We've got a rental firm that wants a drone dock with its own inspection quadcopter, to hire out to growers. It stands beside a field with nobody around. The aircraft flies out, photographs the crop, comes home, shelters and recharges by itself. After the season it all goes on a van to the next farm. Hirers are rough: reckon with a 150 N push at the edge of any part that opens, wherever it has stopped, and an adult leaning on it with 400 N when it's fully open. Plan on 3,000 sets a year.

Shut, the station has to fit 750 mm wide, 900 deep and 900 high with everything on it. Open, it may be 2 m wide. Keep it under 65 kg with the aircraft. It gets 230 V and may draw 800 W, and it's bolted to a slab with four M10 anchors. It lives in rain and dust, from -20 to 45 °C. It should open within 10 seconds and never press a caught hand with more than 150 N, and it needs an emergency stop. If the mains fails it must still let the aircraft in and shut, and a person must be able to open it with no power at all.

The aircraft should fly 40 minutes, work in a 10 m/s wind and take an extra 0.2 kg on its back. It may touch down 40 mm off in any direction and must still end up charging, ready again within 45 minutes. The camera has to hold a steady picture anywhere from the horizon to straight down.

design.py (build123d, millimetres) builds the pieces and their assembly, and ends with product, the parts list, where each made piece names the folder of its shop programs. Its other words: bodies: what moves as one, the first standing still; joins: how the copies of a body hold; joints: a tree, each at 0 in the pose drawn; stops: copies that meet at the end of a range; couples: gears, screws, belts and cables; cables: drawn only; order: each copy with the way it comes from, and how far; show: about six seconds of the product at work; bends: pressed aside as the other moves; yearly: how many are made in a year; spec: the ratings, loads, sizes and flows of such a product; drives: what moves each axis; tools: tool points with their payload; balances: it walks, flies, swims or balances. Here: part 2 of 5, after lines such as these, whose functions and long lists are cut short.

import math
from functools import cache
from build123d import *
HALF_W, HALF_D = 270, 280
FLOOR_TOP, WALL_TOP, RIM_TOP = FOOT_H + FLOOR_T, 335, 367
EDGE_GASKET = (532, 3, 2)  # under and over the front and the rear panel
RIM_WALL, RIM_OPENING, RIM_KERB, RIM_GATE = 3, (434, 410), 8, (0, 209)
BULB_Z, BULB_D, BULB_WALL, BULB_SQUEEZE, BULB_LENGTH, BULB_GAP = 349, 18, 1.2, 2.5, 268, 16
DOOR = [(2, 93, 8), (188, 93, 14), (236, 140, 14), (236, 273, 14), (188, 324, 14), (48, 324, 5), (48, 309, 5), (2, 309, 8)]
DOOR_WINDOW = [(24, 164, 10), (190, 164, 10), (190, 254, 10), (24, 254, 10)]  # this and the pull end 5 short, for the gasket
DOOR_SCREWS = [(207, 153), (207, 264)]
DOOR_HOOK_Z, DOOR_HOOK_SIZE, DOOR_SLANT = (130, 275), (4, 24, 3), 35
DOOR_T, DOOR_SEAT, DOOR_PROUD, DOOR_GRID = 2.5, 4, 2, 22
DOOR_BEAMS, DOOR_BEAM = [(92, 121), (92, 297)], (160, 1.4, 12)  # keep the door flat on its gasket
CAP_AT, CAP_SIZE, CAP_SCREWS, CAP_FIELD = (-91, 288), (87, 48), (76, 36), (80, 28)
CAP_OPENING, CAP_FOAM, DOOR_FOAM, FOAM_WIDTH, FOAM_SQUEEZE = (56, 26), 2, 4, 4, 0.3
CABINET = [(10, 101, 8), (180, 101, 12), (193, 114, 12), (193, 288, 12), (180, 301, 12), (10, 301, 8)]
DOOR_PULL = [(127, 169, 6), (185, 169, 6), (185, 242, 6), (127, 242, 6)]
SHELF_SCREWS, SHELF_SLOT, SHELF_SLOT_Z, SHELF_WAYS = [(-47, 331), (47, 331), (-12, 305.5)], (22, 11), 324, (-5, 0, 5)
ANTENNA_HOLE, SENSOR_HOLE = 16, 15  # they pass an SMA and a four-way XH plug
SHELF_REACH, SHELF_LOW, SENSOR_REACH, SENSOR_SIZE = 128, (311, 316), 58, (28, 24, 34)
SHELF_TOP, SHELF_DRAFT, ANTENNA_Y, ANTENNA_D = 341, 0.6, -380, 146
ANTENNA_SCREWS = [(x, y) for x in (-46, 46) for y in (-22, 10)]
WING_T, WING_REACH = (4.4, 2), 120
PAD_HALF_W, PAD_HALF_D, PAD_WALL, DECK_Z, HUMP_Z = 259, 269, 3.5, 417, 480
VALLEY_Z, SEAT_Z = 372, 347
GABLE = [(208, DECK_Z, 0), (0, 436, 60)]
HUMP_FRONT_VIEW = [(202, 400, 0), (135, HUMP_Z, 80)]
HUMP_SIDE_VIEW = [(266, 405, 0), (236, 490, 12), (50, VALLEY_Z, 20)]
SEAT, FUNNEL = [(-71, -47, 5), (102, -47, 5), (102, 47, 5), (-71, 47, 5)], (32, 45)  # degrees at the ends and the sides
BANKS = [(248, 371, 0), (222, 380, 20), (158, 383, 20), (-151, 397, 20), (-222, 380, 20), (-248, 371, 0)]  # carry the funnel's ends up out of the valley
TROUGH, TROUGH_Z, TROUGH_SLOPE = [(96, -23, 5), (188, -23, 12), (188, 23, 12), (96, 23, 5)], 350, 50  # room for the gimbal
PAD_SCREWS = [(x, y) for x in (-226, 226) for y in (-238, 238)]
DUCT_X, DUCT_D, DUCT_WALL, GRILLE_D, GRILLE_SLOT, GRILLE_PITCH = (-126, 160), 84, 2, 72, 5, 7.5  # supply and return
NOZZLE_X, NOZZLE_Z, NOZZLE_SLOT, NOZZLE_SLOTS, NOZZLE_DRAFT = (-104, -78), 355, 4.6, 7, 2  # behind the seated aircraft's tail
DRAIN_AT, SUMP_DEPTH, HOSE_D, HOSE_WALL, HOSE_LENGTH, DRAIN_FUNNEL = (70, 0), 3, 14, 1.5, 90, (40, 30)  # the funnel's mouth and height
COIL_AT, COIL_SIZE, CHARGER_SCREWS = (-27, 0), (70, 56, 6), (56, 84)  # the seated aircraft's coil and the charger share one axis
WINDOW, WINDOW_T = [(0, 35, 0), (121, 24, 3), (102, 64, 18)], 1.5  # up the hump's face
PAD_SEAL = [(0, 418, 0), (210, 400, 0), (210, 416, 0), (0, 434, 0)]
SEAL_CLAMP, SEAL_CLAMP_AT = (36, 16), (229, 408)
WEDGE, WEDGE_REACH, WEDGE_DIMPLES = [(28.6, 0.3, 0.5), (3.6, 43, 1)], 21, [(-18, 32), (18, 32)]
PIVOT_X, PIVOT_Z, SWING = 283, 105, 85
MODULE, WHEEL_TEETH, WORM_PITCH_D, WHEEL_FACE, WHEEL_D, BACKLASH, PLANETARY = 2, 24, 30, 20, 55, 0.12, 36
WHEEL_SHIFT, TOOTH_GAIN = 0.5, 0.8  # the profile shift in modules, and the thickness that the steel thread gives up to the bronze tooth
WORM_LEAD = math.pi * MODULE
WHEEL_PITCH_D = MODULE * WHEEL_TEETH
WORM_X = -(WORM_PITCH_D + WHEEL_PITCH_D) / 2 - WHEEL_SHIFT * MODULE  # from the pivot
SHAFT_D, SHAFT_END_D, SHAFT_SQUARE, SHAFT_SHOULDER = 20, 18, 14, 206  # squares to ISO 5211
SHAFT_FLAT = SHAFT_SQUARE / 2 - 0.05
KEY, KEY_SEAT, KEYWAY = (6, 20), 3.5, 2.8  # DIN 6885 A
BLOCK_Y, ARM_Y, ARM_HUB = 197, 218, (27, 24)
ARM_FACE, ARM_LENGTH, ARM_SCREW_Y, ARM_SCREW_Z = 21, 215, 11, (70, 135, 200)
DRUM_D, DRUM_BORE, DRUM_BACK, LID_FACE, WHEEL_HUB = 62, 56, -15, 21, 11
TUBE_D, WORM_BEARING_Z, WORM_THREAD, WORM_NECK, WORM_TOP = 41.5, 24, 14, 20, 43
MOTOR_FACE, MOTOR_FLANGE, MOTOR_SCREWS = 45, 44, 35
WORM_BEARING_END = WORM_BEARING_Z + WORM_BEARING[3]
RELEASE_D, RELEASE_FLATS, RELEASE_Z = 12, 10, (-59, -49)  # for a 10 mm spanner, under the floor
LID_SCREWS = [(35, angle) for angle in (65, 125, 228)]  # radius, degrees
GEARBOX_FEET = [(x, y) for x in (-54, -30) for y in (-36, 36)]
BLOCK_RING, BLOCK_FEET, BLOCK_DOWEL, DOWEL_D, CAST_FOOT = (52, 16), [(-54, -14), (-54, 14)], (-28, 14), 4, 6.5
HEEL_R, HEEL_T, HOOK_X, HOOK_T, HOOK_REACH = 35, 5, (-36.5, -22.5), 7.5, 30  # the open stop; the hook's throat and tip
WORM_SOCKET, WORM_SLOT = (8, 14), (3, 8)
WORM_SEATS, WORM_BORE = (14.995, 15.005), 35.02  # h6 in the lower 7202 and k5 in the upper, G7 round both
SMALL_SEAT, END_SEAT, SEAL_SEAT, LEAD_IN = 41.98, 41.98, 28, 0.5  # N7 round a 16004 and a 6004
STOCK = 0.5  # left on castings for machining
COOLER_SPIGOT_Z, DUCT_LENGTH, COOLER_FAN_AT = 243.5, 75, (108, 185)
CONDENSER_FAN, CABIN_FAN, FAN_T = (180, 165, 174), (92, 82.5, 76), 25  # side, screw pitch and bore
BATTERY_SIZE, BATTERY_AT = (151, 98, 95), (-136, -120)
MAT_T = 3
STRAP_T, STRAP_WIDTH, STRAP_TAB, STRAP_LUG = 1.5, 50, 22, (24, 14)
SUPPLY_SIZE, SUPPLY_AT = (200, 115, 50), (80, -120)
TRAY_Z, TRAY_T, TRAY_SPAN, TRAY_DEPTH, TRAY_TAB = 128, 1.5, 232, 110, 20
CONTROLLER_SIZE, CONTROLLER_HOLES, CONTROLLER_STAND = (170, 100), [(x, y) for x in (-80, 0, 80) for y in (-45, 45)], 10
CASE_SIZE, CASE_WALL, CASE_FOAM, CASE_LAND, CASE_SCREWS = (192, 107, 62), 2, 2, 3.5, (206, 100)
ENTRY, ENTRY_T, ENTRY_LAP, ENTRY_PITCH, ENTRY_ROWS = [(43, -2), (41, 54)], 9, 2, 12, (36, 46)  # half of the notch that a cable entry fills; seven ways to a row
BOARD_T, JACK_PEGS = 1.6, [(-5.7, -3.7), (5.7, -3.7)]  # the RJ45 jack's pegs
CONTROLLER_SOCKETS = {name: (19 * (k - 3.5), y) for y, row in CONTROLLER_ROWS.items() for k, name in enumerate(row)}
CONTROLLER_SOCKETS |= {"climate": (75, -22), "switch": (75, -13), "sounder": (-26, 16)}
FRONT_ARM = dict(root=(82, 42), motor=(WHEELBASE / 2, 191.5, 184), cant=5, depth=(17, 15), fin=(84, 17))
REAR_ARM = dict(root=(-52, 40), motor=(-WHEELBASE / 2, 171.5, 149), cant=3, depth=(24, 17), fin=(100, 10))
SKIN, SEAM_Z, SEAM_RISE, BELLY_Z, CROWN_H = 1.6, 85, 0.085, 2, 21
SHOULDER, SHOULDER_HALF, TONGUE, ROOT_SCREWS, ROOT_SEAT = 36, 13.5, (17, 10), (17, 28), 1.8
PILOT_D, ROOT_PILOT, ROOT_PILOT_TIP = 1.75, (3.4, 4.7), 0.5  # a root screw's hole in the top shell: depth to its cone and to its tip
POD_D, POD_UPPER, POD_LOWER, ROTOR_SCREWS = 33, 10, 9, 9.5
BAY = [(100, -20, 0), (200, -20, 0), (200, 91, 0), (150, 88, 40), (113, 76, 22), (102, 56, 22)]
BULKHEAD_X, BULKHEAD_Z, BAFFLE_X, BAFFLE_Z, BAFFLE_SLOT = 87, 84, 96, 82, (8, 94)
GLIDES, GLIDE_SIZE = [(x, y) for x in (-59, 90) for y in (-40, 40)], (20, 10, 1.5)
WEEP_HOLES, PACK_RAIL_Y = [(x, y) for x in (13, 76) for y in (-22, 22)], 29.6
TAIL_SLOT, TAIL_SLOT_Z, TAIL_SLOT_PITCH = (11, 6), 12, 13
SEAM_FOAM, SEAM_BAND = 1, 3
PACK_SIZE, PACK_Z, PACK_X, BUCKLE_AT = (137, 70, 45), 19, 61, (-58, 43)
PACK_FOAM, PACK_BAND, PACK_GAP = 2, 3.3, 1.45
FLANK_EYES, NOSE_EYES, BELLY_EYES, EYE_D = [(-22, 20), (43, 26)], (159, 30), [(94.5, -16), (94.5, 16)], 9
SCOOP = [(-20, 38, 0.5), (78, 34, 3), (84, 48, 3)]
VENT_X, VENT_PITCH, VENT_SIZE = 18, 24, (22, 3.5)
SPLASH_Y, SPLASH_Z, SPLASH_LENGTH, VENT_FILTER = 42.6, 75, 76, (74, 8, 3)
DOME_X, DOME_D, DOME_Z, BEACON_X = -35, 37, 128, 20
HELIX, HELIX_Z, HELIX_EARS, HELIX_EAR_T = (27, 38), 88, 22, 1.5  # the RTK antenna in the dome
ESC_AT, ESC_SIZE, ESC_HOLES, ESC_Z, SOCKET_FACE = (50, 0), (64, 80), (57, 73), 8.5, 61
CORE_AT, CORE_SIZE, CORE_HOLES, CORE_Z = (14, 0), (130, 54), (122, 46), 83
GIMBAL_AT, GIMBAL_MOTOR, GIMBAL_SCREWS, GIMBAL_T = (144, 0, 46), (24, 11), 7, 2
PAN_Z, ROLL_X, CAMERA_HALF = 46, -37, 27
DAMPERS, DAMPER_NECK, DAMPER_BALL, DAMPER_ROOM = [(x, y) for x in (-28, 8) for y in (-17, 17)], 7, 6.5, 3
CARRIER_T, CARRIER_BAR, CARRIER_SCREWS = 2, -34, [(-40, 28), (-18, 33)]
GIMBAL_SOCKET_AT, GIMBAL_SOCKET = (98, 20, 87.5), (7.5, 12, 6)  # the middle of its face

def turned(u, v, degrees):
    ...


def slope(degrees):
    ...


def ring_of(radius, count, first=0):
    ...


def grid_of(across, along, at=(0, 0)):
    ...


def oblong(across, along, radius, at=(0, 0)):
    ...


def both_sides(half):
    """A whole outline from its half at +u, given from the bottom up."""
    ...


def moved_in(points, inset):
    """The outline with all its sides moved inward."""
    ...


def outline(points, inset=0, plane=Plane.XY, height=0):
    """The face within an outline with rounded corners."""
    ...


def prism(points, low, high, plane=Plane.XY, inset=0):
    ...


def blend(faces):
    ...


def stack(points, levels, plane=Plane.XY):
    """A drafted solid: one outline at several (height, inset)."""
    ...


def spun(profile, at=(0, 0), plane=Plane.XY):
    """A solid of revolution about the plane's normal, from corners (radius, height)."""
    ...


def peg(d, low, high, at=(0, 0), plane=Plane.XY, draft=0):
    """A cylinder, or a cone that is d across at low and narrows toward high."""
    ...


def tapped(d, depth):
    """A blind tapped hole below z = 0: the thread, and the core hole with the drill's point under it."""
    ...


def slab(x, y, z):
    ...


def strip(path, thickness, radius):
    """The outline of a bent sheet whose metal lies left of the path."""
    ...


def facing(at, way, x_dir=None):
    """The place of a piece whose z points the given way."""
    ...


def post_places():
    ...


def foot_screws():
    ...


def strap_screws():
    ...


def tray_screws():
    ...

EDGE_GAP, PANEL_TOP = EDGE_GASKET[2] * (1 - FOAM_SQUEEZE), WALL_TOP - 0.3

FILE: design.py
def door_body(inset):
    with BuildPart() as body:
        add(stack(DOOR, [(-30, inset - 0.4), (DOOR_PROUD - inset - 1.5, inset + 0.8), (DOOR_PROUD - inset, inset + 2.3)]))
        for hollow, depth in ((DOOR_WINDOW, 1), (DOOR_PULL, 8)):
            add(stack(hollow, [(DOOR_PROUD - depth - inset, (depth + inset) * 0.15 - inset), (DOOR_PROUD + 2, -0.3 - inset)]), mode=Mode.SUBTRACT)
        add([peg(12 + 2 * inset, DOOR_PROUD + 2, DOOR_T - DOOR_SEAT - inset, at, draft=3) for at in DOOR_SCREWS], mode=Mode.SUBTRACT)
    return body.part


def make_cabinet_door():
    with BuildSketch(Plane.XY.offset(-2.4)) as ribs:
        with Locations((112, 209)):
            with GridLocations(DOOR_GRID, 0, 9, 1):
                Rectangle(1.4, 300)
            with GridLocations(0, DOOR_GRID, 1, 9):
                Rectangle(300, 1.4)
        add(outline(CABINET), mode=Mode.INTERSECT)
        add([outline(DOOR_WINDOW, -1.5), outline(oblong(60, 100, 0, (210, 209)))], mode=Mode.SUBTRACT)
    with BuildPart() as door:
        add(door_body(0))
        add(door_body(DOOR_T), mode=Mode.SUBTRACT)
        add(slab((-20, 260), (70, 350), (-40, -DOOR_SEAT)) - prism(DOOR_PULL, -50, 0, inset=-6), mode=Mode.SUBTRACT)
        extrude(ribs.sketch, amount=2.6, dir=(0, 0, 1))
        add([stack(oblong(*DOOR_BEAM[:2], 0, at), [(0, 0), (-DOOR_BEAM[2], 0.15)]) for at in DOOR_BEAMS])
        thickness, width, depth = DOOR_HOOK_SIZE
        back, lean = DOOR[0][0] + 2.9, slope(DOOR_SLANT)
        hook = [(back - thickness - depth * lean, -depth), (back - depth * lean, -depth), (back, 0), (back, 2.4), (back - thickness + 2.4 * lean, 2.4)]
        add([Pos(0, z, -DOOR_SEAT) * prism(hook, -width / 2, width / 2, Plane.XZ) for z in DOOR_HOOK_Z])
        add([peg(4.5, -6, 0, at) for at in DOOR_SCREWS], mode=Mode.SUBTRACT)
    return door.part


def foam_frame(opening, low, high):
    """Goes round an opening."""
    with BuildPart() as frame:
        add(prism(opening, low, high, inset=-FOAM_WIDTH - 0.2))
        add(prism(opening, low - 1, high + 1, inset=-0.2), mode=Mode.SUBTRACT)
    return frame.part


def make_door_gasket():
    return foam_frame(CABINET, 0, DOOR_FOAM)


def make_cap_gasket():
    return foam_frame(oblong(*CAP_OPENING, 3), 0, CAP_FOAM)


def make_service_cap():
    """Closes the modem bay."""
    with BuildPart() as cap:
        add(stack(oblong(*CAP_SIZE, 5), [(0, 0), (2.5, 0.6)]))
        add(stack(oblong(*CAP_FIELD, 3), [(2, 0), (3, 0.3)]))
        add([stack(oblong(14, 15, 2, (x, 0)), [(2, 0), (4.5, 0.4)]) for x in (-29, 29)])
        add(stack(oblong(4, 24, 1.5), [(2, 0), (10, 0.6)]))
        add([peg(3.4, -1, 4, at) for at in grid_of(*CAP_SCREWS)] + [peg(4, 2, 5, (x, 0)) for x in (-29, 29)], mode=Mode.SUBTRACT)
    return cap.part


def shelf_body(inset):
    """The arm under the antenna, in the front panel's frame."""
    top = lambda reach: SHELF_TOP - reach * slope(SHELF_DRAFT) - 1
    arm = lambda reach, half, low: outline([(-half + 7, low, 5), (half - 7, low, 5), (half, top(reach), 0), (-half, top(reach), 0)], inset, height=reach)
    return blend([arm(-2 * inset, 43, SHELF_LOW[0]), arm(SHELF_REACH - inset, 35, SHELF_LOW[1])])


def sensor_seat():
    """Under the arm; z points down."""
    rise = (SHELF_LOW[1] - SHELF_LOW[0]) / SHELF_REACH
    return facing((0, SHELF_LOW[0] + rise * SENSOR_REACH, SENSOR_REACH), (0, -1, rise), (1, 0, 0))


def shelf_holes():
    """Place, diameter and depth of the holes that are drilled after moulding."""
    return [(shelf_top() * Pos(*at), 3.4, 5.5) for at in ANTENNA_SCREWS] + [(shelf_top(), ANTENNA_HOLE, 5.5), (sensor_seat(), SENSOR_HOLE, 4)]


def shelf_top():
    """The antenna's seat, which falls forward by the mould's draft."""
    return Pos(0, SHELF_TOP, 0) * Rot(SHELF_DRAFT - 90, 0, 0) * Rot(0, 0, 180) * Pos(0, -ANTENNA_Y - HALF_D, 0)


def make_antenna_shelf(drilled=True):
    wing = lambda reach, half, t: outline(oblong(2 * half, t, 0, (0, SHELF_TOP - reach * slope(SHELF_DRAFT) - t / 2)), height=reach)
    with BuildPart() as shelf:
        add(shelf_body(0))
        add([peg(7, 0, 13, at, draft=1) for at in SHELF_SCREWS] + [stack(oblong(2.2, 5, 0, (x, z + 4.5)), [(0, 0), (12, 0.2)]) for x, z in SHELF_SCREWS])
        add(shelf_body(3), mode=Mode.SUBTRACT)
        add(blend([wing(0, 62, WING_T[0]), wing(WING_REACH, 54, WING_T[1])]))
        add([peg(2.9, -1, 11, at, draft=0.5) for at in SHELF_SCREWS], mode=Mode.SUBTRACT)
        if drilled:
            add([place * peg(d, -depth, 1) for place, d, depth in shelf_holes()], mode=Mode.SUBTRACT)
    return shelf.part


def rim_body(inset):
    with BuildPart() as body:
        add(stack(oblong(2 * HALF_W, 2 * HALF_D, 4), [(WALL_TOP - 10 * inset, inset - 10 * inset * slope(1)),
                (RIM_TOP - inset, inset + (RIM_TOP - inset - WALL_TOP) * slope(1))]))
        # A lug fills the gap between the two seals on each side.
        lug = oblong(2 * (HALF_W + BULB_D - BULB_SQUEEZE - 1.5), BULB_GAP - 1, 3.5)
        add(stack(lug, [(WALL_TOP - 10 * inset, inset - 10 * inset * slope(1)), (BULB_Z + 9 - inset, inset + (BULB_Z + 9 - inset - WALL_TOP) * slope(1))]))
        add([peg(14 + 2 * inset, RIM_TOP + 1, WALL_TOP + RIM_WALL - inset, at, draft=1) for at in post_places()], mode=Mode.SUBTRACT)
    return body.part


def rim_rebates():
    """For the gaskets over the front and the rear panel."""
    return [Rot(0, 0, turn) * prism(both_sides([(EDGE_GASKET[0] / 2 + 0.3, WALL_TOP - 1), (EDGE_GASKET[0] / 2, PANEL_TOP + EDGE_GAP)]), HALF_D - RIM_WALL - 0.2, HALF_D + 30, Plane.XZ)
            for turn in (0, 180)]


def make_rim():
    with BuildPart() as rim:
        add(rim_body(0))
        add([rim_body(RIM_WALL), *rim_rebates()], mode=Mode.SUBTRACT)
        # A kerb round the opening stops the rain that runs under the pad's skirt; its boss takes the sprue
        add([stack(oblong(*RIM_OPENING, 30), [(RIM_TOP - 1, -2.8), (RIM_TOP + RIM_KERB, -2.6)]), peg(6.4, RIM_TOP - 1, RIM_TOP + RIM_KERB, RIM_GATE, draft=1)])
        add(stack(oblong(*RIM_OPENING, 30), [(RIM_TOP - 5, 0), (RIM_TOP - RIM_WALL / 2, 0), (RIM_TOP + RIM_KERB + 1, -0.2)]), mode=Mode.SUBTRACT)
        add([peg(9, RIM_TOP - 1, RIM_TOP - 15, at, draft=1) for at in PAD_SCREWS])
        ledge = HALF_D - 2 - RIM_OPENING[1] / 2 - 4
        add([stack(oblong(2, ledge, 0, (x, side * (HALF_D - 2 - ledge / 2))), [(RIM_TOP - 1, 0), (RIM_TOP - 16, 0.25)]) for x in (-180, -60, 60, 180) for side in (-1, 1)])  # ribs
        add([peg(3.5, RIM_TOP + 1, RIM_TOP - 13, at, draft=0.5) for at in PAD_SCREWS] + [peg(6.6, WALL_TOP - 1, WALL_TOP + 4, at) for at in post_places()], mode=Mode.SUBTRACT)
    return rim.part


def side_seal_section():
    """A hollow bulb on a flat foot: outline and bore."""
    outer = [(0, -9, 0), (BULB_D, -9, 8), (BULB_D, 9, 8), (0, 9, 0)]
    return outer, [(u, v, max(r, 2)) for u, v, r in moved_in(outer, BULB_WALL)]


def make_side_seal():
    outer, bore = side_seal_section()
    with BuildPart() as seal:
        add(prism(outer, 0, BULB_LENGTH))
        add(prism(bore, -1, BULB_LENGTH + 1), mode=Mode.SUBTRACT)
    return seal.part


# Landing pad

@cache
def pad_body(inset):
    """Deck, two guide humps, the valley between them and the funnel down to the seat, which reaches 45 mm out lengthwise and sideways.
    A landing that is off diagonally can still put a front glide into the camera's trough."""
    side_view = both_sides([(300, 200, 0), (300, 400, 0), *HUMP_SIDE_VIEW])
    valley = both_sides([(300, 200, 0), (300, 490, 0), (*HUMP_SIDE_VIEW[1][:2], 0), HUMP_SIDE_VIEW[2]])
    across = lambda half: prism(both_sides(half), -300, 300, Plane.XZ, inset)
    with BuildPart() as body:
        add(across([(300, 200, 0), (300, DECK_Z, 0), *GABLE]) & prism(valley, -300, 300, Plane.YZ, inset))
        add(across([(HUMP_FRONT_VIEW[0][0], 200, 0), *HUMP_FRONT_VIEW]) & prism(side_view, -300, 300, Plane.YZ, inset))
        add(prism([(BANKS[-1][0], 200, 0), (BANKS[0][0], 200, 0), *BANKS], -100, 100, Plane.XZ, inset))
        add(stack(oblong(2 * PAD_HALF_W, 2 * PAD_HALF_D, 10), [(RIM_TOP - 100, inset - 100 * slope(2)), (RIM_TOP + 150, inset + 150 * slope(2))]), mode=Mode.INTERSECT)
        mouth = [(u + math.copysign(100 / slope(FUNNEL[0]), u), v + math.copysign(100 / slope(FUNNEL[1]), v), 40) for u, v, _ in SEAT]
        add(blend([outline(SEAT, -0.4 * inset, height=SEAT_Z - inset), outline(mouth, -0.4 * inset, height=SEAT_Z + 100 - inset)]), mode=Mode.SUBTRACT)
        add(stack(TROUGH, [(TROUGH_Z + rise - inset, -inset * slope(TROUGH_SLOPE / 2) - rise / slope(TROUGH_SLOPE)) for rise in (0, 50)]), mode=Mode.SUBTRACT)
        add(peg(26 + 0.8 * inset, SEAT_Z + 1 - inset, SEAT_Z - SUMP_DEPTH - inset, DRAIN_AT, draft=45), mode=Mode.SUBTRACT)
        add([peg(13 + 2 * inset, DECK_Z + 2, RIM_TOP + PAD_WALL - inset, at, draft=1) for at in PAD_SCREWS], mode=Mode.SUBTRACT)
    return body.part


DUCT_FOOT = COOLER_SPIGOT_Z + FAN_T
DUCT_TOP = DUCT_FOOT + DUCT_LENGTH


def grille_slots():
    """They run the way that the aircraft slides: 2500 mm2 for the return air, and the rear half of that for the supply."""
    reach = lambda y: math.sqrt((GRILLE_D / 2) ** 2 - (abs(y) + GRILLE_SLOT / 2) ** 2)
    rows, (supply, back) = [k * GRILLE_PITCH for k in range(-4, 5)], DUCT_X
    slots = [(reach(y), (supply - reach(y) / 2, y)) for y in rows] + [(2 * reach(y), (back, y)) for y in rows]
    return [stack(oblong(length, GRILLE_SLOT, 2, at), [(DUCT_TOP + rise, 0.2 - rise * slope(0.6)) for rise in (0, 60)]) for length, at in slots]


def nozzle_part(width, low, y=0):
    (back, front), lean = NOZZLE_X, slope(NOZZLE_DRAFT)
    return stack(oblong(front - back, width, 0, ((back + front) / 2, y)), [(z, (NOZZLE_Z - z) * lean) for z in (low, NOZZLE_Z + 20)])


def nozzle_slots():
    """Level troughs in the funnel's rear slope, open to the supply duct behind: 280 mm2 that blow cold air into the aircraft's tail. A glide bridges them."""
    return [nozzle_part(NOZZLE_SLOT, NOZZLE_Z, (k - NOZZLE_SLOTS // 2) * GRILLE_PITCH) for k in range(NOZZLE_SLOTS)]


HOSE_TOP = SEAT_Z - SUMP_DEPTH - PAD_WALL


def make_landing_pad():
    r, hose = DUCT_D / 2 - DUCT_WALL, HOSE_D - 2 * HOSE_WALL
    spigot = [(r - 3.35, 55), (r - 2.6, -11), (r - 0.5, -11), (r - 0.2, 0), (r + 1, 0), (r + 1.6, 55)]
    spigots, nozzle = [Pos(x, 0, DUCT_TOP) * spun(spigot) for x in DUCT_X], nozzle_part(NOZZLE_SLOTS * GRILLE_PITCH + 2.5, NOZZLE_Z - PAD_WALL)
    with BuildPart() as pad:
        add(pad_body(0))
        add(pad_body(PAD_WALL).cut(*spigots, nozzle), mode=Mode.SUBTRACT)
        add(slab((-300, 300), (-300, 300), (200, RIM_TOP)) - slab((-230, 230), (-150, 150), (300, 400)), mode=Mode.SUBTRACT)
        # Air grilles and nozzle, the seat's drain and bosses for the charger
        add(grille_slots() + nozzle_slots(), mode=Mode.SUBTRACT)
        add(peg(hose - 0.2, HOSE_TOP + 1, HOSE_TOP - 12, DRAIN_AT, draft=1))
        add(peg(7, HOSE_TOP - 13, SEAT_Z, DRAIN_AT, draft=0.5), mode=Mode.SUBTRACT)
        add([peg(7.5, SEAT_Z - 1, SEAT_Z - 13, at, draft=1) for at in grid_of(*CHARGER_SCREWS, COIL_AT)])
        add([peg(2.9, SEAT_Z - 14, SEAT_Z - 2.5, at, draft=0.5) for at in grid_of(*CHARGER_SCREWS, COIL_AT)], mode=Mode.SUBTRACT)
        add([peg(4.8, RIM_TOP - 1, RIM_TOP + 5, at) for at in PAD_SCREWS], mode=Mode.SUBTRACT)
    return pad.part


def pad_face():
    """The pad's front wall: x across, y up it from the rim."""
    return Pos(0, -PAD_HALF_D, RIM_TOP) * Rot(90 - 2, 0, 0)


def hump_face():
    (y0, z0, _), (y1, z1, _) = HUMP_SIDE_VIEW[:2]
    return Pos(0, -y0, z0) * Rot(math.degrees(math.atan2(z1 - z0, y0 - y1)), 0, 0)


def make_hump_window():
    with BuildPart() as window:
        add(prism(both_sides(WINDOW), 0, WINDOW_T))
    return window.part


def make_pad_seal():
    """Two lips in a shallow gable, which lead the water that runs off the pad to its corners; each ends in a flat pad."""
    chevron = [(u, v - RIM_TOP, r) for u, v, r in both_sides(PAD_SEAL)]
    with BuildPart() as seal:
        add(stack(chevron, [(0, 0), (7, 0.5)]))
        add(stack(chevron, [(2.5, 4.2), (8, 3.4)]), mode=Mode.SUBTRACT)
        for side in (-1, 1):
            at = (side * (SEAL_CLAMP_AT[0] - 2), SEAL_CLAMP_AT[1] - RIM_TOP)
            add(stack(oblong(*SEAL_CLAMP, 2, at), [(0, 0), (5.5, 0.5)]))
            add(peg(5, 7, 2.5, (at[0] + side * 3, at[1]), draft=5), mode=Mode.SUBTRACT)
    return seal.part


def make_seam_wedge():
    """Fills the notch that the two covers leave under their seam; both liners close on its flanks."""
    with BuildPart() as wedge:
        add(stack(oblong(48, 18, 2, (0, 28)), [(0, 0), (2, 0.2)]))
        add(stack(both_sides(WEDGE), [(0, -0.2), (WEDGE_REACH, 0)]))
        add(stack(both_sides(WEDGE), [(-1, 2.6), (WEDGE_REACH - 3, 3)]), mode=Mode.SUBTRACT)
        add([peg(5, 3, 1, at, draft=5) for at in WEDGE_DIMPLES], mode=Mode.SUBTRACT)
    return wedge.part


def make_air_duct():
    """Rubber hose, which a cone leads onto its spigot as the pad is lowered. It is seen and clamped through the open rear."""
    with BuildPart() as duct:
        with BuildSketch():
            Circle(DUCT_D / 2)
            Circle(DUCT_D / 2 - DUCT_WALL, mode=Mode.SUBTRACT)
        extrude(amount=DUCT_LENGTH)
    return duct.part


def make_drain_hose():
    """Clamped on the seat's spout; it hangs free in the funnel of the cooler's drip tray, which catches it from 13 off."""
    with BuildPart() as hose:
        with BuildSketch():
            Circle(HOSE_D / 2)
            Circle(HOSE_D / 2 - HOSE_WALL, mode=Mode.SUBTRACT)
        extrude(amount=HOSE_LENGTH)
    return hose.part


def make_battery_strap():
    half, top = BATTERY_SIZE[1] / 2 + 0.2, BATTERY_SIZE[2] + MAT_T
    path = [(-half - STRAP_TAB, 0), (-half, 0), (-half, top), (half, top), (half, 0), (half + STRAP_TAB, 0)]
    with BuildPart() as strap:
        add(prism(strip(path, STRAP_T, STRAP_T), -STRAP_WIDTH / 2, STRAP_WIDTH / 2, Plane.YZ))
        end, (width, drop) = BATTERY_SIZE[0] / 2 + 0.4, STRAP_LUG
        add(prism(strip([(-end, top - drop), (-end, top), (end, top), (end, top - drop)], STRAP_T, STRAP_T), -width / 2, width / 2, Plane.XZ))
        add([peg(4.5, -1, 3, (0, y - BATTERY_AT[1])) for _, y in strap_screws()], mode=Mode.SUBTRACT)
    return strap.part


def make_battery_mat():
    with BuildPart() as mat:
        add(prism(oblong(BATTERY_SIZE[0] - 4, BATTERY_SIZE[1] - 6, 5), 0, MAT_T))
        add([peg(10, -1, 4, (x - BATTERY_AT[0], y - BATTERY_AT[1])) for x, y in foot_screws() if math.dist((x, y), BATTERY_AT) < 45], mode=Mode.SUBTRACT)
    return mat.part


def make_board_tray():
    half, top = TRAY_SPAN / 2, TRAY_Z - FLOOR_TOP - TRAY_T
    path = [(-half - TRAY_TAB, 0), (-half, 0), (-half, top), (half, top), (half, 0), (half + TRAY_TAB, 0)]
    with BuildPart() as tray:
        add(prism(strip(path, TRAY_T, TRAY_T), -TRAY_DEPTH / 2, TRAY_DEPTH / 2, Plane.XZ))
        add([peg(4.5, -1, 3, (x - SUPPLY_AT[0], y - SUPPLY_AT[1])) for x, y in tray_screws()], mode=Mode.SUBTRACT)
        add([peg(4.2, top - 1, top + 3, at) for at in CONTROLLER_HOLES], mode=Mode.SUBTRACT)
        # For the case's screws; the case breathes and drains through the hole in the middle.
        add([peg(3.3, top - 1, top + 3, at) for at in grid_of(*CASE_SCREWS)] + [peg(12, top - 1, top + 3, (0, 16))], mode=Mode.SUBTRACT)
    return tray.part


CASE_Z = TRAY_Z + CASE_FOAM * (1 - FOAM_SQUEEZE)


def case_body(inset):
    length, width, height = CASE_SIZE
    return stack(oblong(length, width, 5), [(z, inset + z * slope(1)) for z in (-inset, height - inset)])


def entry_notches():
    return [Rot(0, 0, turn) * prism(both_sides(ENTRY), CASE_SIZE[0] / 2 - 6, CASE_SIZE[0] / 2 + 20, Plane.YZ) for turn in (0, 180)]


def make_controller_case():
    """Goes over the wired controller and its two cable entries; its feet limit the gasket's squeeze."""
    (length, width, _), foot = CASE_SIZE, TRAY_Z - CASE_Z
    with BuildPart() as case:
        add([case_body(0), prism(oblong(CASE_SCREWS[0] + 12, width + 2 * (CASE_LAND - CASE_WALL), 3), 0, CASE_WALL)])
        add([peg(8, 1, foot, at, draft=2) for at in grid_of(*CASE_SCREWS)])
        add([case_body(CASE_WALL), *entry_notches()], mode=Mode.SUBTRACT)
        add([prism(oblong(30, 2 * (ENTRY[0][0] + ENTRY_LAP) + 0.6, 0, (side * (length / 2 + 15), 0)), -1, 3) for side in (-1, 1)], mode=Mode.SUBTRACT)
        add([peg(4.5, -3, 3, at) for at in grid_of(*CASE_SCREWS)], mode=Mode.SUBTRACT)
    return case.part

def make_case_gasket():
    opening = moved_in(oblong(*CASE_SIZE[:2], 5), CASE_WALL)
    with BuildPart() as gasket:
        add(prism(opening, 0, CASE_FOAM, inset=-CASE_LAND))
        add(prism(opening, -1, CASE_FOAM + 1), mode=Mode.SUBTRACT)
    return gasket.part


def bare_board(size, holes, hole_d, terminals=()):
    with BuildPart() as board:
        with BuildSketch():
            RectangleRounded(*size, 2)
            with Locations(holes):
                Circle(hole_d / 2, mode=Mode.SUBTRACT)
            for at, d in terminals:
                with Locations(at):
                    Circle(d / 2, mode=Mode.SUBTRACT)
        extrude(amount=BOARD_T)
    return board.part


def controller_posts():
    return [(SUPPLY_AT[0] + x, SUPPLY_AT[1] + y) for x, y in CONTROLLER_HOLES]


def make_dock_controller():
    x, y = CONTROLLER_SOCKETS["network"]
    return bare_board(CONTROLLER_SIZE, CONTROLLER_HOLES, 3.2, [((x + u, y + v), 3.2) for u, v in JACK_PEGS])



ALONG_SHAFT = Plane((0, 0, 0), x_dir=(1, 0, 0), z_dir=(0, 1, 0))
BASE_Z = FLOOR_TOP - PIVOT_Z


def disc(d, y0, y1, at=(0, 0), draft=0):
    """A cylinder along y, about the point x, z."""
    return peg(d, y0, y1, (at[0], -at[1]), ALONG_SHAFT, draft)


def both_ways(points, half, draft=1.5, back=None):
    """An outline in x and z, drafted to both sides of the parting at y = 0."""
    return stack(points, [(-half, half * slope(draft)), (0, 0), (back or half, (back or half) * slope(draft))], Plane.XZ)


def lead_in(d, at, way):
    """The chamfer at the mouth of a seat that opens this way."""
    return facing(at, way) * spun([(0, -LEAD_IN - 0.2), (d / 2 - 0.2, -LEAD_IN - 0.2), (d / 2 + LEAD_IN + 0.1, 0.1), (0, 0.1)])


def lid_screws():
    return [turned(radius, 0, angle) for radius, angle in LID_SCREWS]


def motor_screws():
    return grid_of(MOTOR_SCREWS, MOTOR_SCREWS, (WORM_X, 0))


def worm_core():
    """The die's slide, which leaves the worm's bore."""
    return peg(34.4, MOTOR_FACE + 1, STOCK - WORM_BEARING_END, (WORM_X, 0), draft=0.6) + peg(29, 1 - WORM_BEARING_END, -1.5 - WORM_BEARING_END, (WORM_X, 0), draft=3)


def make_gear_housing(cast=False):
    face, seat = LID_FACE + STOCK, -WHEEL_HUB - 8
    with BuildPart() as housing:
        add(spun([(0, -24), (23.9, -24), (24.5, DRUM_BACK), (DRUM_D / 2 - 0.5, DRUM_BACK), (DRUM_D / 2, 0), (DRUM_D / 2 - 0.4, face), (0, face)], plane=ALONG_SHAFT))
        add(peg(TUBE_D, BASE_Z + 1, MOTOR_FACE - 1, (WORM_X, 0)))
        add(both_ways(oblong(MOTOR_FLANGE, 6.5 + STOCK, 0.8, (WORM_X, MOTOR_FACE + STOCK / 2 - 3)), MOTOR_FLANGE / 2, 0.7))
        add(both_ways(oblong(46, CAST_FOOT + STOCK + 0.5, 0.8, (-38, BASE_Z + (CAST_FOOT - STOCK) / 2)), 43, 0.7))
        add([disc(9.4, 0, y, at, 1) for at in lid_screws() for y in (face, -8)])
        add([Rot(0, -angle, 0) * both_ways(oblong(6, 7, 0, (radius - 3.5, 0)), face, 1, 8) for radius, angle in LID_SCREWS])
        add(worm_core(), mode=Mode.SUBTRACT)
        add(spun([(0, -25), (13.4, -25), (13.5, seat + STOCK), (20.4, seat + STOCK), (20.6, -WHEEL_HUB), (DRUM_BORE / 2 - 0.7, -WHEEL_HUB),
                  (DRUM_BORE / 2 - 0.3, face + 1), (0, face + 1)], plane=ALONG_SHAFT), mode=Mode.SUBTRACT)
        if not cast:
            add([slab((-70, 40), (LID_FACE, 30), (-34.2, 37.8)), slab((-70, 0), (-30, 30), (MOTOR_FACE, 50)), slab((-70, 0), (-50, 50), (-50, BASE_Z))], mode=Mode.SUBTRACT)
            add([disc(DRUM_BORE, -WHEEL_HUB, 30), disc(SMALL_SEAT, seat, 0), disc(SEAL_SEAT, -25, 0), peg(WORM_BORE, -WORM_BEARING_END, 50, (WORM_X, 0)),
                 peg(RELEASE_D + 1, -50, 0, (WORM_X, 0))], mode=Mode.SUBTRACT)
            add([lead_in(WORM_BORE, (WORM_X, 0, MOTOR_FACE), (0, 0, 1)), lead_in(DRUM_BORE, (0, LID_FACE, 0), (0, 1, 0)), lead_in(SMALL_SEAT, (0, -WHEEL_HUB, 0), (0, 1, 0))],
                mode=Mode.SUBTRACT)
            add([facing((x, LID_FACE, z), (0, 1, 0)) * tapped(4, 8) for x, z in lid_screws()] + [peg(4, MOTOR_FACE - 7.5, 50, at) for at in motor_screws()],
                mode=Mode.SUBTRACT)
            add([peg(6.6, -50, -30, at) for at in GEARBOX_FEET] + [peg(12, BASE_Z + CAST_FOOT - 0.5, -30, at) for at in GEARBOX_FEET], mode=Mode.SUBTRACT)
    return housing.part


def make_gearbox_lid(cast=False):
    more = STOCK * cast
    with BuildPart() as lid:
        add(spun([(13.7, WHEEL_HUB), (24, WHEEL_HUB), (24.5, 18), (DRUM_BORE / 2 - 0.02 + 0.7 * more, 18), (DRUM_BORE / 2 - 0.02 + more, LID_FACE - more),
                  (DRUM_D / 2 - 0.58, LID_FACE - more), (DRUM_D / 2 - 0.5, LID_FACE + 3), (13.2, LID_FACE + 3)], plane=ALONG_SHAFT))
        add([disc(10, LID_FACE + 3, LID_FACE - more, at, 2) for at in lid_screws()])
        add(disc(41.4, WHEEL_HUB - 1, WHEEL_HUB + 8 - STOCK, draft=1.5), mode=Mode.SUBTRACT)
        if not cast:
            add([disc(SMALL_SEAT, WHEEL_HUB - 1, WHEEL_HUB + 8), disc(SEAL_SEAT, 0, 30), *(disc(4.5, 20, 25, at) for at in lid_screws())], mode=Mode.SUBTRACT)
            add(lead_in(SMALL_SEAT, (0, WHEEL_HUB, 0), (0, -1, 0)), mode=Mode.SUBTRACT)
    return lid.part


def worm_gap(radius):
    """Half the width of the worm's groove."""
    return WORM_LEAD / 4 + TOOTH_GAIN / 2 + 0.04 + (radius - WORM_PITCH_D / 2) * slope(20)


def make_worm():
    """Single start, right-handed, 20 degree flanks; its 3.8 degree lead locks from a friction of 0.063. The bore takes the gearmotor's shaft and the slot its key.
    Six turns of a spanner on the hexagon wind a cover open without power."""
    tip, root, neck, stub = WORM_PITCH_D / 2 + MODULE, WORM_PITCH_D / 2 - 1.2 * MODULE, WORM_NECK / 2, RELEASE_D / 2
    (lower, upper), (foot, flats) = (d / 2 for d in WORM_SEATS), RELEASE_Z
    half = [(tip, WORM_THREAD - 1), (tip - 1, WORM_THREAD), (neck, WORM_THREAD), (neck, WORM_BEARING_Z)]
    groove = outline([(r, side * worm_gap(r)) for r, side in ((root, -1), (tip + 0.3, -1), (tip + 0.3, 1), (root, 1))], plane=Plane.XZ)
    turn = Solid.sweep(groove, Edge.make_helix(WORM_LEAD, WORM_LEAD, WORM_PITCH_D / 2), is_frenet=True)
    with BuildPart() as worm:
        add(spun([(0, foot), (stub - LEAD_IN, foot), (stub, foot + LEAD_IN), (stub, -WORM_BEARING_END), (lower - LEAD_IN, -WORM_BEARING_END),
                  (lower, LEAD_IN - WORM_BEARING_END), (lower, -WORM_BEARING_Z), *((r, -z) for r, z in reversed(half)), *half, (upper, WORM_BEARING_Z),
                  (upper, WORM_TOP - LEAD_IN), (upper - LEAD_IN, WORM_TOP), (0, WORM_TOP)]))
        with PolarLocations(0, 6):
            add(slab((RELEASE_FLATS / 2, RELEASE_D), (-stub, stub), (foot - 1, flats)), mode=Mode.SUBTRACT)
        for k in range(-3, 3):
            add(Pos(0, 0, k * WORM_LEAD) * turn, mode=Mode.SUBTRACT, clean=False)
        (bore, depth), (width, reach) = WORM_SOCKET, WORM_SLOT
        add([spun([(0, WORM_TOP - depth - 1.4), (bore / 2, WORM_TOP - depth), (bore / 2, WORM_TOP - 0.5), (bore / 2 + 1, WORM_TOP + 0.5), (0, WORM_TOP + 0.5)]),
             slab((-width / 2, width / 2), (-9, 9), (WORM_TOP - reach, 50))], mode=Mode.SUBTRACT, clean=False)
    return worm.part


def wheel_section(z):
    """The teeth at a height off the middle of the face, where they follow the worm's groove round its throat; one lies on +x. The roots are fully rounded."""
    pitch, worm = WHEEL_PITCH_D / 2, WORM_PITCH_D / 2
    throat = lambda radius: -WORM_X - math.sqrt(radius ** 2 - z ** 2)
    root, foot, tip = throat(worm + 1.2 * MODULE), throat(worm + MODULE), min(throat(worm - MODULE), WHEEL_D / 2)
    rolling = -WORM_X - pitch
    reach = math.hypot(rolling, z)
    involute = lambda angle: math.tan(angle) - angle

    def flank(r, side):
        pressure = math.atan(slope(20) * rolling / reach - side * WORM_LEAD / math.tau * z / reach ** 2)
        along = WORM_LEAD * math.atan2(z, rolling) / math.tau + side * (worm_gap(reach) - BACKLASH / 2)
        return math.degrees(along / pitch + side * (involute(pressure) - involute(math.acos(min(1, pitch * math.cos(pressure) / r)))))

    edges, middle = [], (foot + tip) / 2
    for k in range(WHEEL_TEETH):
        at = lambda r, side, tooth=k: (*turned(r, 0, tooth * 360 / WHEEL_TEETH + flank(r, side)), z)
        bottom = (*turned(root, 0, (k + 0.5) * 360 / WHEEL_TEETH + (flank(foot, -1) + flank(foot, 1)) / 2), z)
        edges += [Edge.make_three_point_arc(at(foot, -1), at(middle, -1), at(tip, -1)), Edge.make_line(at(tip, -1), at(tip, 1))]
        edges += [Edge.make_three_point_arc(at(tip, 1), at(middle, 1), at(foot, 1)), Edge.make_three_point_arc(at(foot, 1), bottom, at(foot, -1, k + 1))]
    return Wire(edges)


def make_worm_wheel():
    """Throated nickel tin bronze, run in grease. Its teeth are shifted outward and cut thicker than the worm's thread, to bear a hand that leans on a part-open cover.
    The open cover lies on its stops."""
    with BuildPart() as wheel:
        add(Solid.make_loft([wheel_section(k * WHEEL_FACE / 4) for k in range(-2, 3)]))
        # The hub is wider than the bearings' inner rings only where it stands clear of them.
        add(spun([(0, -WHEEL_HUB), (11.9, -WHEEL_HUB), (13.9, -WHEEL_FACE / 2), (13.9, WHEEL_FACE / 2), (11.9, WHEEL_HUB), (0, WHEEL_HUB)]), clean=False)
        add([peg(SHAFT_D, -12, 12), prism(oblong(SHAFT_D + 2 * KEYWAY, KEY[0], 0.5), -12, 12)], mode=Mode.SUBTRACT, clean=False)
    return wheel.part


def shaft_end():
    return ARM_Y + ARM_HUB[1] / 2 - 0.3


def make_cover_shaft():
    r, end = SHAFT_END_D / 2, shaft_end()
    half = [(SHAFT_D / 2, SHAFT_SHOULDER - 0.5), (SHAFT_D / 2 - 0.5, SHAFT_SHOULDER), (r, SHAFT_SHOULDER), (r, end - 0.5), (r - 0.5, end), (0, end)]
    with BuildPart() as shaft:
        add(spun([*((u, -v) for u, v in reversed(half)), *half]))
        add([Pos(0, 0, end) * tapped(6, 16), Rot(180, 0, 0) * Pos(0, 0, end) * tapped(6, 16)], mode=Mode.SUBTRACT)
        with PolarLocations(0, 4):
            add([slab((SHAFT_FLAT, SHAFT_D), (-r, r), span) for span in ((SHAFT_SHOULDER, end + 1), (-end - 1, -SHAFT_SHOULDER))], mode=Mode.SUBTRACT)
        with PolarLocations(0, 2):
            add(prism(oblong(*KEY, KEY[0] / 2), SHAFT_D / 2 - KEY_SEAT, SHAFT_D, Plane.YZ), mode=Mode.SUBTRACT)
    return shaft.part


def make_cover_arm(cast=False):
    """A T-section from the square-holed hub to the flange that the shell is screwed to. The heel lands under the bearing block's hook when the cover is open;
    it swings behind the side wall, and keeps its notch shut."""
    d, width = ARM_HUB
    square = oblong(SHAFT_SQUARE, SHAFT_SQUARE, 1)
    with BuildPart() as arm:
        add(both_ways(oblong(d, d, 7.5), width / 2))
        add(both_ways([(-11, 9, 0), (0, 11, 0), (11, 0, 0), (ARM_FACE - 2, 16, 6), (ARM_FACE - 2, ARM_LENGTH - 2, 0), (9, ARM_LENGTH - 2, 3), (-9, 40, 30)], 2.5, 3))
        add(both_ways([(11, 4, 0), (14, 1, 0), (ARM_FACE + STOCK, 22, 10), (ARM_FACE + STOCK, ARM_LENGTH, 1), (ARM_FACE - 5.5, ARM_LENGTH, 1),
                       (ARM_FACE - 5.5, 24, 6)], 10.5, 1))
        add([both_ways(oblong(6.2, 18, 1, (ARM_FACE + STOCK - 3.15, z)), 18, 0.8) for z in ARM_SCREW_Z])
        sweep = spun([(0, -HEEL_T), (HEEL_R - 0.3, -HEEL_T), (HEEL_R, 0), (HEEL_R - 0.3, HEEL_T), (0, HEEL_T)], plane=ALONG_SHAFT)
        add(both_ways([(-d / 2, 3, 0), (-d / 2, -40, 0), (ARM_FACE - 2.5, -40, 0), (ARM_FACE - 2.5, 24, 0), (-7, 24, 0)], HEEL_T / 2, 2) & sweep)
        add(stack(square, [(-width / 2, 0.2), (0, 0.45), (width / 2, 0.2)], Plane.XZ), mode=Mode.SUBTRACT)
        if not cast:
            add([prism(square, -13, 13, Plane.XZ), slab((ARM_FACE, 30), (-20, 20), (0, 230))], mode=Mode.SUBTRACT)
            spots = [(y, z) for y in (-ARM_SCREW_Y, ARM_SCREW_Y) for z in ARM_SCREW_Z]
            add([peg(5.5, 10, 30, at, Plane.YZ) for at in spots] + [peg(10, 10, ARM_FACE - 5, at, Plane.YZ) for at in spots], mode=Mode.SUBTRACT)
    return arm.part


def stop_hook():
    """Its jaw lies on the heel of the open cover's arm. An adult's 400 N at the cover's tip put 3.9 kN on each of the two jaws
    if they share it equally. One alone would take 8.5 kN with the cover's weight, and isn't sized for that yet."""
    (throat, tip), draft = HOOK_X, (ARM_Y - BLOCK_Y) * slope(1)
    jaw = lambda x: (x, ARM_HUB[0] / 2 / math.sin(math.radians(SWING)) + x / slope(SWING) - draft + 0.02)
    top = lambda x: (x, jaw(x)[1] + HOOK_T)
    back = throat - HOOK_T
    return [(back, BASE_Z + 3, 0), (throat, BASE_Z + 3, 0), (*jaw(throat), 2), (*jaw(tip), 1), (*top(tip + 6), 1), (*top(back), HOOK_T + 2)]


def bearing_block(side, cast):
    """The seat opens toward side, where the hook stands; its shoulder touches the outer ring only."""
    d, width = BLOCK_RING
    floor = width / 2 - 12
    lopsided = lambda points, inner, draft: both_ways(points, HOOK_REACH if side > 0 else inner, draft, inner if side > 0 else HOOK_REACH)
    with BuildPart() as block:
        add(spun([(0, -width / 2), (d / 2 - 0.25, -width / 2), (d / 2, 0), (d / 2 - 0.25, width / 2), (0, width / 2)], plane=ALONG_SHAFT))
        add(both_ways([(-60, BASE_Z + 3, 0), (-19, BASE_Z + 3, 0), (-12, -22, 0), (-19, 14, 0), (-38, 12, 0)], 2.8, 3))
        add(lopsided(oblong(47, CAST_FOOT + STOCK + 0.3, 0.8, (-40, BASE_Z + (CAST_FOOT - STOCK) / 2)), 22, 0.7))
        add(lopsided(stop_hook(), 2, 1))
        add([disc(41.4, side * (width / 2 + 1), side * (floor + STOCK), draft=1.5), disc(34, -9, 9)], mode=Mode.SUBTRACT)
        if not cast:
            add([disc(END_SEAT, side * floor, side * 9), slab((-70, 0), (-30, 30), (-50, BASE_Z))], mode=Mode.SUBTRACT)
            add([lead_in(END_SEAT, (0, side * width / 2, 0), (0, side, 0)), peg(DOWEL_D + 0.1, -50, BASE_Z + CAST_FOOT + 1, BLOCK_DOWEL)], mode=Mode.SUBTRACT)
            add([peg(6.6, -50, -30, at) for at in BLOCK_FEET] + [peg(12, BASE_Z + CAST_FOOT - 0.5, -30, at) for at in BLOCK_FEET], mode=Mode.SUBTRACT)
    return block.part


def make_right_hand_block(cast=False):
    return bearing_block(1, cast)


def make_left_hand_block(cast=False):
    return bearing_block(-1, cast)


# Aircraft

def arcs(polygon):
    """The curves that a closed control polygon stands for."""
    return [[(a + b) / 2, b, (b + c) / 2] for a, b, c in zip(polygon[-1:] + polygon[:-1], polygon, polygon[1:] + polygon[:1])]


def loop(polygon):
    return Wire([Edge.make_bezier(*arc) for arc in arcs(polygon)])


def flowing(*bands):
    """A smooth solid. Each band is a run of closed control polygons, and ends on the polygon that the next one starts from."""
    skin = [Face.make_bezier_surface(list(net)) for band in bands for net in zip(*map(arcs, band))]
    return Solid(Shell(skin + [Face(loop(ring)) for ring in (bands[0][0], bands[-1][-1])]))


SEAM = Plane((0, 0, SEAM_Z), x_dir=(1, 0, SEAM_RISE), z_dir=(-SEAM_RISE, 0, 1))


def seam_z(x):
    return SEAM_Z + SEAM_RISE * x


def seam_side(way):
    """All that lies above (1) or below (-1) the seam between hull and top shell."""
    return prism([(-150, seam_z(-150)), (250, seam_z(250)), (250, way * 200), (-150, way * 200)], -150, 150, Plane.XZ)


def arm_heading(arm):
    return math.degrees(math.atan2(arm["motor"][1] - arm["root"][1], arm["motor"][0] - arm["root"][0]))


def arm_spot(arm, along, across=0):
    u, v = turned(along, across, arm_heading(arm))
    return arm["root"][0] + u, arm["root"][1] + v


def arm_place(arm, side):
    """An arm's frame: x runs out along it from its root, at the height of the hull's seam at the shoulder."""
    return Location((arm["root"][0], side * arm["root"][1], seam_z(arm_spot(arm, SHOULDER)[0])), (0, 0, side * arm_heading(arm)))


def motor_seat(arm):
    """In the arm's frame."""
    return Location((math.dist(arm["root"], arm["motor"][:2]), 0, arm["motor"][2] - arm_place(arm, 1).position.Z), (0, -arm["cant"], 0))


def shoulder(arm):
    return [arm_spot(arm, *at) for at in ((25, -SHOULDER_HALF - 1.5), (SHOULDER, -SHOULDER_HALF), (SHOULDER, -5), (SHOULDER, 5), (SHOULDER, SHOULDER_HALF),
                                          (25, SHOULDER_HALF + 1.5))]


def whole_plan(left):
    return [*left, *((x, -y) for x, y in reversed(left))]


SEAM_PLAN = whole_plan([(170, 22), (169, 42), (148, 42), (126, 43), (112, 46), *shoulder(FRONT_ARM), (62, 48), (36, 48), (-6, 48), (-34, 48), *shoulder(REAR_ARM),
                        (-74.5, 39), (-74.5, 20)])
BELLY_PLAN = whole_plan([(169, 22), (168, 41), (148, 41), (126, 42), (112, 45), *((x, 47) for x in (104, 98, 92, 86, 80, 72)), (60, 47.5), (36, 47.5), (-6, 47.5),
                         (-34, 47.5), *((x, 47.5) for x in (-41, -47, -53, -59, -65, -74)), (-74, 39), (-74, 20)])
CROWN_PLAN = whole_plan([(138, 10), (137, 19), (126, 20), (114, 21), (104, 22), *((x, 22) for x in (96, 91, 86, 81, 76, 68)), (56, 22), (34, 22), (-4, 22),
                         (-24, 22), *((x, 22) for x in (-32, -38, -43, -48, -53, -58)), (-59, 15), (-59, 8)])


def mixed(one, other, share):
    return [(a[0] + (b[0] - a[0]) * share, a[1] + (b[1] - a[1]) * share) for a, b in zip(one, other)]


def level(plan, inset, share, rise):
    """A control polygon at a share of the seam's height, raised by rise."""
    return [Vector(x, y, share * seam_z(x) + rise) for x, y, _ in moved_in(plan, inset)]


@cache
def hull_body(inset):
    """A drafted tub that flares into the four shoulders."""
    ring = lambda plan, share, rise=0: level(plan, inset + 3 * (1 - share), share, rise)
    floor, knee, flare = level(BELLY_PLAN, inset + 3, 0, BELLY_Z + 3 + inset / 2), ring(BELLY_PLAN, 0.58, 0.6 * inset), ring(SEAM_PLAN, 0.92, 0.6 * inset)
    return flowing([level(BELLY_PLAN, inset / 2 + 5.5, 0, BELLY_Z + inset), level(BELLY_PLAN, inset + 3, 0, BELLY_Z + inset), floor], [floor, knee],
                   [knee, ring(BELLY_PLAN, 0.76, 0.6 * inset), ring(SEAM_PLAN, 0.83, 0.6 * inset), flare], [flare, ring(SEAM_PLAN, 1, 2 * inset)])


@cache
def top_body(inset):
    edge = level(SEAM_PLAN, inset + 0.3, 1, 5 - inset / 2)
    ring = lambda share, rise: level(mixed(SEAM_PLAN, CROWN_PLAN, share), inset * (1 - share) + 0.6, 1, rise - inset)
    return flowing([level(SEAM_PLAN, inset, 1, -2 * inset), edge], [edge, ring(0, 12), ring(0.3, 12), ring(0.62, CROWN_H), ring(1, CROWN_H)])


def all_arms():
    return [(arm, side) for arm in (FRONT_ARM, REAR_ARM) for side in (1, -1)]


def root_screws(spots=ROOT_SCREWS):
    """The inner screw holds its arm by itself; the outer one goes on into the top shell."""
    return [arm_place(arm, side) * Pos(along, 0, 0) for arm, side in all_arms() for along in spots]


def root_notches():
    """Where the arms' tongues pass through the shoulders."""
    width, height = TONGUE[0] / 2 + 0.3, TONGUE[1] / 2
    return [arm_place(arm, side) * prism([(-width, 0), (0.5 - width, -height), (width - 0.5, -height), (width, 0), (width - 0.5, height), (0.5 - width, height)], 31,
                                         42, Plane.YZ) for arm, side in all_arms()]


def vent_notches():
    half, depth = VENT_SIZE[0] / 2, VENT_SIZE[1]
    notch = lambda x: [(x + u, seam_z(x + u) + v) for u, v in ((0.8 - half, -depth), (half - 0.8, -depth), (half, 1), (-half, 1))]
    return [prism(notch(VENT_X + k * VENT_PITCH), -60, 60, Plane.XZ) for k in (-1, 0, 1)]


SEAM_ROOM = SEAM_FOAM * (1 - FOAM_SQUEEZE)


def seam_rebate():
    """Room for the gaskets under the top shell, from the front arms aft."""
    half = [(-150, 150), arm_spot(FRONT_ARM, 130), FRONT_ARM["root"]]
    return prism(whole_plan(half[::-1]), -200, 200) & prism(oblong(500, 400, 0), -5, SEAM_ROOM, SEAM)


def seam_seal(near):
    """The stretch of foam between two arms that lies nearest a place, in the seam's plane. The arms' tongues are bedded in sealant.."""
    edge = lambda inset: loop([SEAM.to_local_coords(corner) for corner in level(SEAM_PLAN, inset, 1, 0)])
    with BuildPart() as seal:
        extrude(Face(edge(0.1), [edge(SEAM_BAND)]), amount=SEAM_FOAM, dir=(0, 0, 1))
        for arm, side in all_arms():
            ends = [SEAM.to_local_coords((x, side * y, seam_z(x))) for x, y in (arm_spot(arm, *at) for at in grid_of(30, TONGUE[0] + 0.4, (SHOULDER, 0)))]
            add(prism([tuple(ends[k])[:2] for k in (0, 2, 3, 1)], -1, 2), mode=Mode.SUBTRACT)
        add([solid for solid in seal.solids().sort_by_distance(near)[1:]], mode=Mode.SUBTRACT)
    return seal.part


def make_flank_seal():
    return seam_seal((VENT_X, 48, 0))


def make_tail_seal():
    return seam_seal((-75, 0, 0))


def make_pack_gasket():
    """Soft foam between the battery's cap and the hull's tail."""
    pack = oblong(*PACK_SIZE[1:], 4)
    with BuildPart() as gasket:
        add(prism(pack, 0, PACK_FOAM, inset=-PACK_BAND))
        add(prism(pack, -1, PACK_FOAM + 1, inset=-0.2), mode=Mode.SUBTRACT)
    return gasket.part


def pack_land():
    """The flat that the battery's gasket bears on."""
    return stack(oblong(*PACK_SIZE[1:], 4), [(PACK_GAP, -PACK_BAND - 0.1), (PACK_GAP + 1.5, -PACK_BAND - 0.5)], pack_cap())


def battery_opening():
    return stack(oblong(PACK_SIZE[1] + 0.6, PACK_SIZE[2] + 0.6, 4.3, (0, PACK_Z + PACK_SIZE[2] / 2)), [(-66, 0), (-100, -0.5)], Plane.YZ)


def tail_slots():
    """The dock's nozzle blows through these into the coil's heat sink."""
    return [stack(oblong(*TAIL_SLOT, 1.5, ((k - 1.5) * TAIL_SLOT_PITCH, TAIL_SLOT_Z)), [(-69, 0), (-100, -0.5)], Plane.YZ) for k in range(4)]


def flank_pins(side):
    """What the side slide leaves open: two camera holes, the battery buckle's window and the scoop in the flank."""
    flank = Plane((0, 0, 0), x_dir=(1, 0, 0), z_dir=(0, -1, 0))
    return [peg(EYE_D + 0.1, -side * 41, -side * 70, at, flank)
            for at in FLANK_EYES] + [prism(oblong(5, 14, 1, BUCKLE_AT), -side * 41, -side * 70, flank), prism(SCOOP, -side * 45.35, -side * 70, flank)]


def make_hull():
    seat = -TONGUE[1] / 2
    with BuildPart() as inside:
        add([place * peg(7.6, seat - 40, seat, draft=0.7) for place in root_screws()])
        add(stack(oblong(2.7, 100, 0, (BULKHEAD_X, 0)), [(BELLY_Z, 0), (BULKHEAD_Z, 0.75)]))
        # Battery rails, side guides and board posts
        add([stack(oblong(78, 1.6, 0, (COIL_AT[0], side * PACK_RAIL_Y)), [(BELLY_Z, 0), (PACK_Z, 0.25)]) for side in (-1, 1)])
        add([stack(oblong(2, 16, 0, (x, side * (PACK_SIZE[1] / 2 + 8.1))), [(BELLY_Z, 0), (42, 0.5)]) for x in (-38, 4) for side in (-1, 1)])
        add([peg(4.6, BELLY_Z, ESC_Z, at, draft=1) for at in grid_of(*ESC_HOLES, ESC_AT)])
    with BuildPart() as hull:
        add([hull_body(0), *(stack(oblong(GLIDE_SIZE[0] - 1, GLIDE_SIZE[1] - 2, 3, at), [(BELLY_Z + 3.5, 0), (GLIDE_SIZE[2], 0.1)]) for at in GLIDES)], clean=False)
        add(pack_land(), clean=False)
        add(hull_body(SKIN).cut(*inside.solids()), mode=Mode.SUBTRACT, clean=False)
        add(prism(BAY, -60, 60, Plane.XZ), mode=Mode.SUBTRACT, clean=False)
        add([place * peg(5, seat - 32, seat - ROOT_SEAT, draft=0.7) for place in root_screws()] + [place * peg(2.5, seat - 3, seat + 1) for place in root_screws()],
            mode=Mode.SUBTRACT, clean=False)
        add([peg(PILOT_D, ESC_Z + 1, BELLY_Z + 0.9, at) for at in grid_of(*ESC_HOLES, ESC_AT)] + [peg(EYE_D + 0.1, 0, 6, at) for at in BELLY_EYES], mode=Mode.SUBTRACT,
            clean=False)
        add([peg(2, 0, 6, at) for at in WEEP_HOLES], mode=Mode.SUBTRACT, clean=False)
        add([*vent_notches(), *root_notches(), battery_opening(), *tail_slots(), *flank_pins(1), *flank_pins(-1)], mode=Mode.SUBTRACT, clean=False)
    return hull.part


def damper_spots():
    return [(GIMBAL_AT[0] + x, y) for x, y in DAMPERS]


PLATE_Z = GIMBAL_AT[2] + PAN_Z + GIMBAL_MOTOR[1]
CARRIER_Z = PLATE_Z - DAMPER_BALL - CARRIER_T


def carrier_screws():
    return [(GIMBAL_AT[0] + x, side * y) for x, y in CARRIER_SCREWS for side in (-1, 1)]


def helix_ears():
    return [(DOME_X + x, y) for x, y in ring_of(HELIX_EARS, 4)[1:]]


def dome(inset):
    return spun([(0, 96 - inset, 0), (DOME_D / 2 + 1 - inset, 96 - inset, 0), (DOME_D / 2 - 1 - inset, DOME_Z - inset, 4 - inset), (0, DOME_Z - inset, 0)], (DOME_X, 0))


def make_top_shell():
    posts = [(at, CORE_Z + BOARD_T) for at in grid_of(*CORE_HOLES, CORE_AT)] + [(at, CARRIER_Z + CARRIER_T) for at in carrier_screws()]
    posts += [(at, HELIX_Z + HELIX_EAR_T) for at in helix_ears()]
    pilots = [peg(PILOT_D, z - 1, z + 5.5, at) for at, z in posts]
    # The roof is low over the arms, so the holes there end in a cone, like their screws
    roots = [((p.position.X, p.position.Y), p.position.Z + TONGUE[1] / 2) for p in root_screws(ROOT_SCREWS[1:])]
    pointed = [(0, -1), (PILOT_D / 2, -1), (PILOT_D / 2, ROOT_PILOT[0]), (ROOT_PILOT_TIP / 2, ROOT_PILOT[1]), (0, ROOT_PILOT[1])]
    pilots += [Pos(*at, z) * spun(pointed) for at, z in roots]
    posts += roots
    (_, socket_y, socket_z), (_, width, height) = GIMBAL_SOCKET_AT, GIMBAL_SOCKET
    with BuildPart() as shell:
        add([top_body(0), dome(0)], clean=False)
        add([top_body(SKIN).cut(*(peg(4.2, z, 130, at, draft=-0.7) for at, z in posts)).fuse(dome(SKIN)), seam_rebate()], mode=Mode.SUBTRACT, clean=False)
        add([peg(4.2, z, seam_z(at[0]) + 1, at, draft=-0.7) for at, z in posts if z < seam_z(at[0])], clean=False)
        # A baffle hangs in front of the bulkhead and keeps the rain from the blower's intake; it holds the gimbal's socket, and passes the nose cameras' leads
        slots = [stack(oblong(6, across, 0, (BAFFLE_X, y)), [(BAFFLE_Z - 1, -0.2), (top, 0)]) for across, y, top in ((BAFFLE_SLOT[0], 0, BAFFLE_SLOT[1]), (width + 0.1, socket_y, socket_z + height / 2))]
        baffle = stack(oblong(1, 84, 0, (BAFFLE_X, 0)), [(BAFFLE_Z, 0), (130, -0.45)]).cut(*slots)
        # A splash wall behind each row of vents carries the filter, and turns what gets through it down to the weep holes
        walls = [stack(oblong(SPLASH_LENGTH, 1, 0, (VENT_X, side * SPLASH_Y)), [(SPLASH_Z, 0), (SPLASH_Z + 40, -0.37)]) for side in (-1, 1)]
        add([wall & top_body(SKIN / 2).fuse(seam_side(-1)) for wall in (baffle, *walls)], clean=False)
        add(pilots, mode=Mode.SUBTRACT, clean=False)
        add([peg(EYE_D + 0.1, 100, 125, (NOSE_EYES[0], side * NOSE_EYES[1])) for side in (-1, 1)] + [peg(8.1, 100, 125, (BEACON_X, 0)), *root_notches()],
            mode=Mode.SUBTRACT, clean=False)
    return shell.part


def arm_seam(arm):
    """The line along which an arm's halves meet: level at the tongue and at the motor pod, straight between."""
    reach, _, top = motor_seat(arm).position
    return [(SHOULDER + 0.5, 0), (reach - 12, top - POD_UPPER)]


def arm_side(arm, way):
    """All that lies above (1) or below (-1) an arm's seam."""
    (x0, z0), (x1, z1) = arm_seam(arm)
    return prism([(-30, z0), (x0, z0), (x1, z1), (260, z1), (260, way * 200), (-30, way * 200)], -80, 80, Plane.XZ)
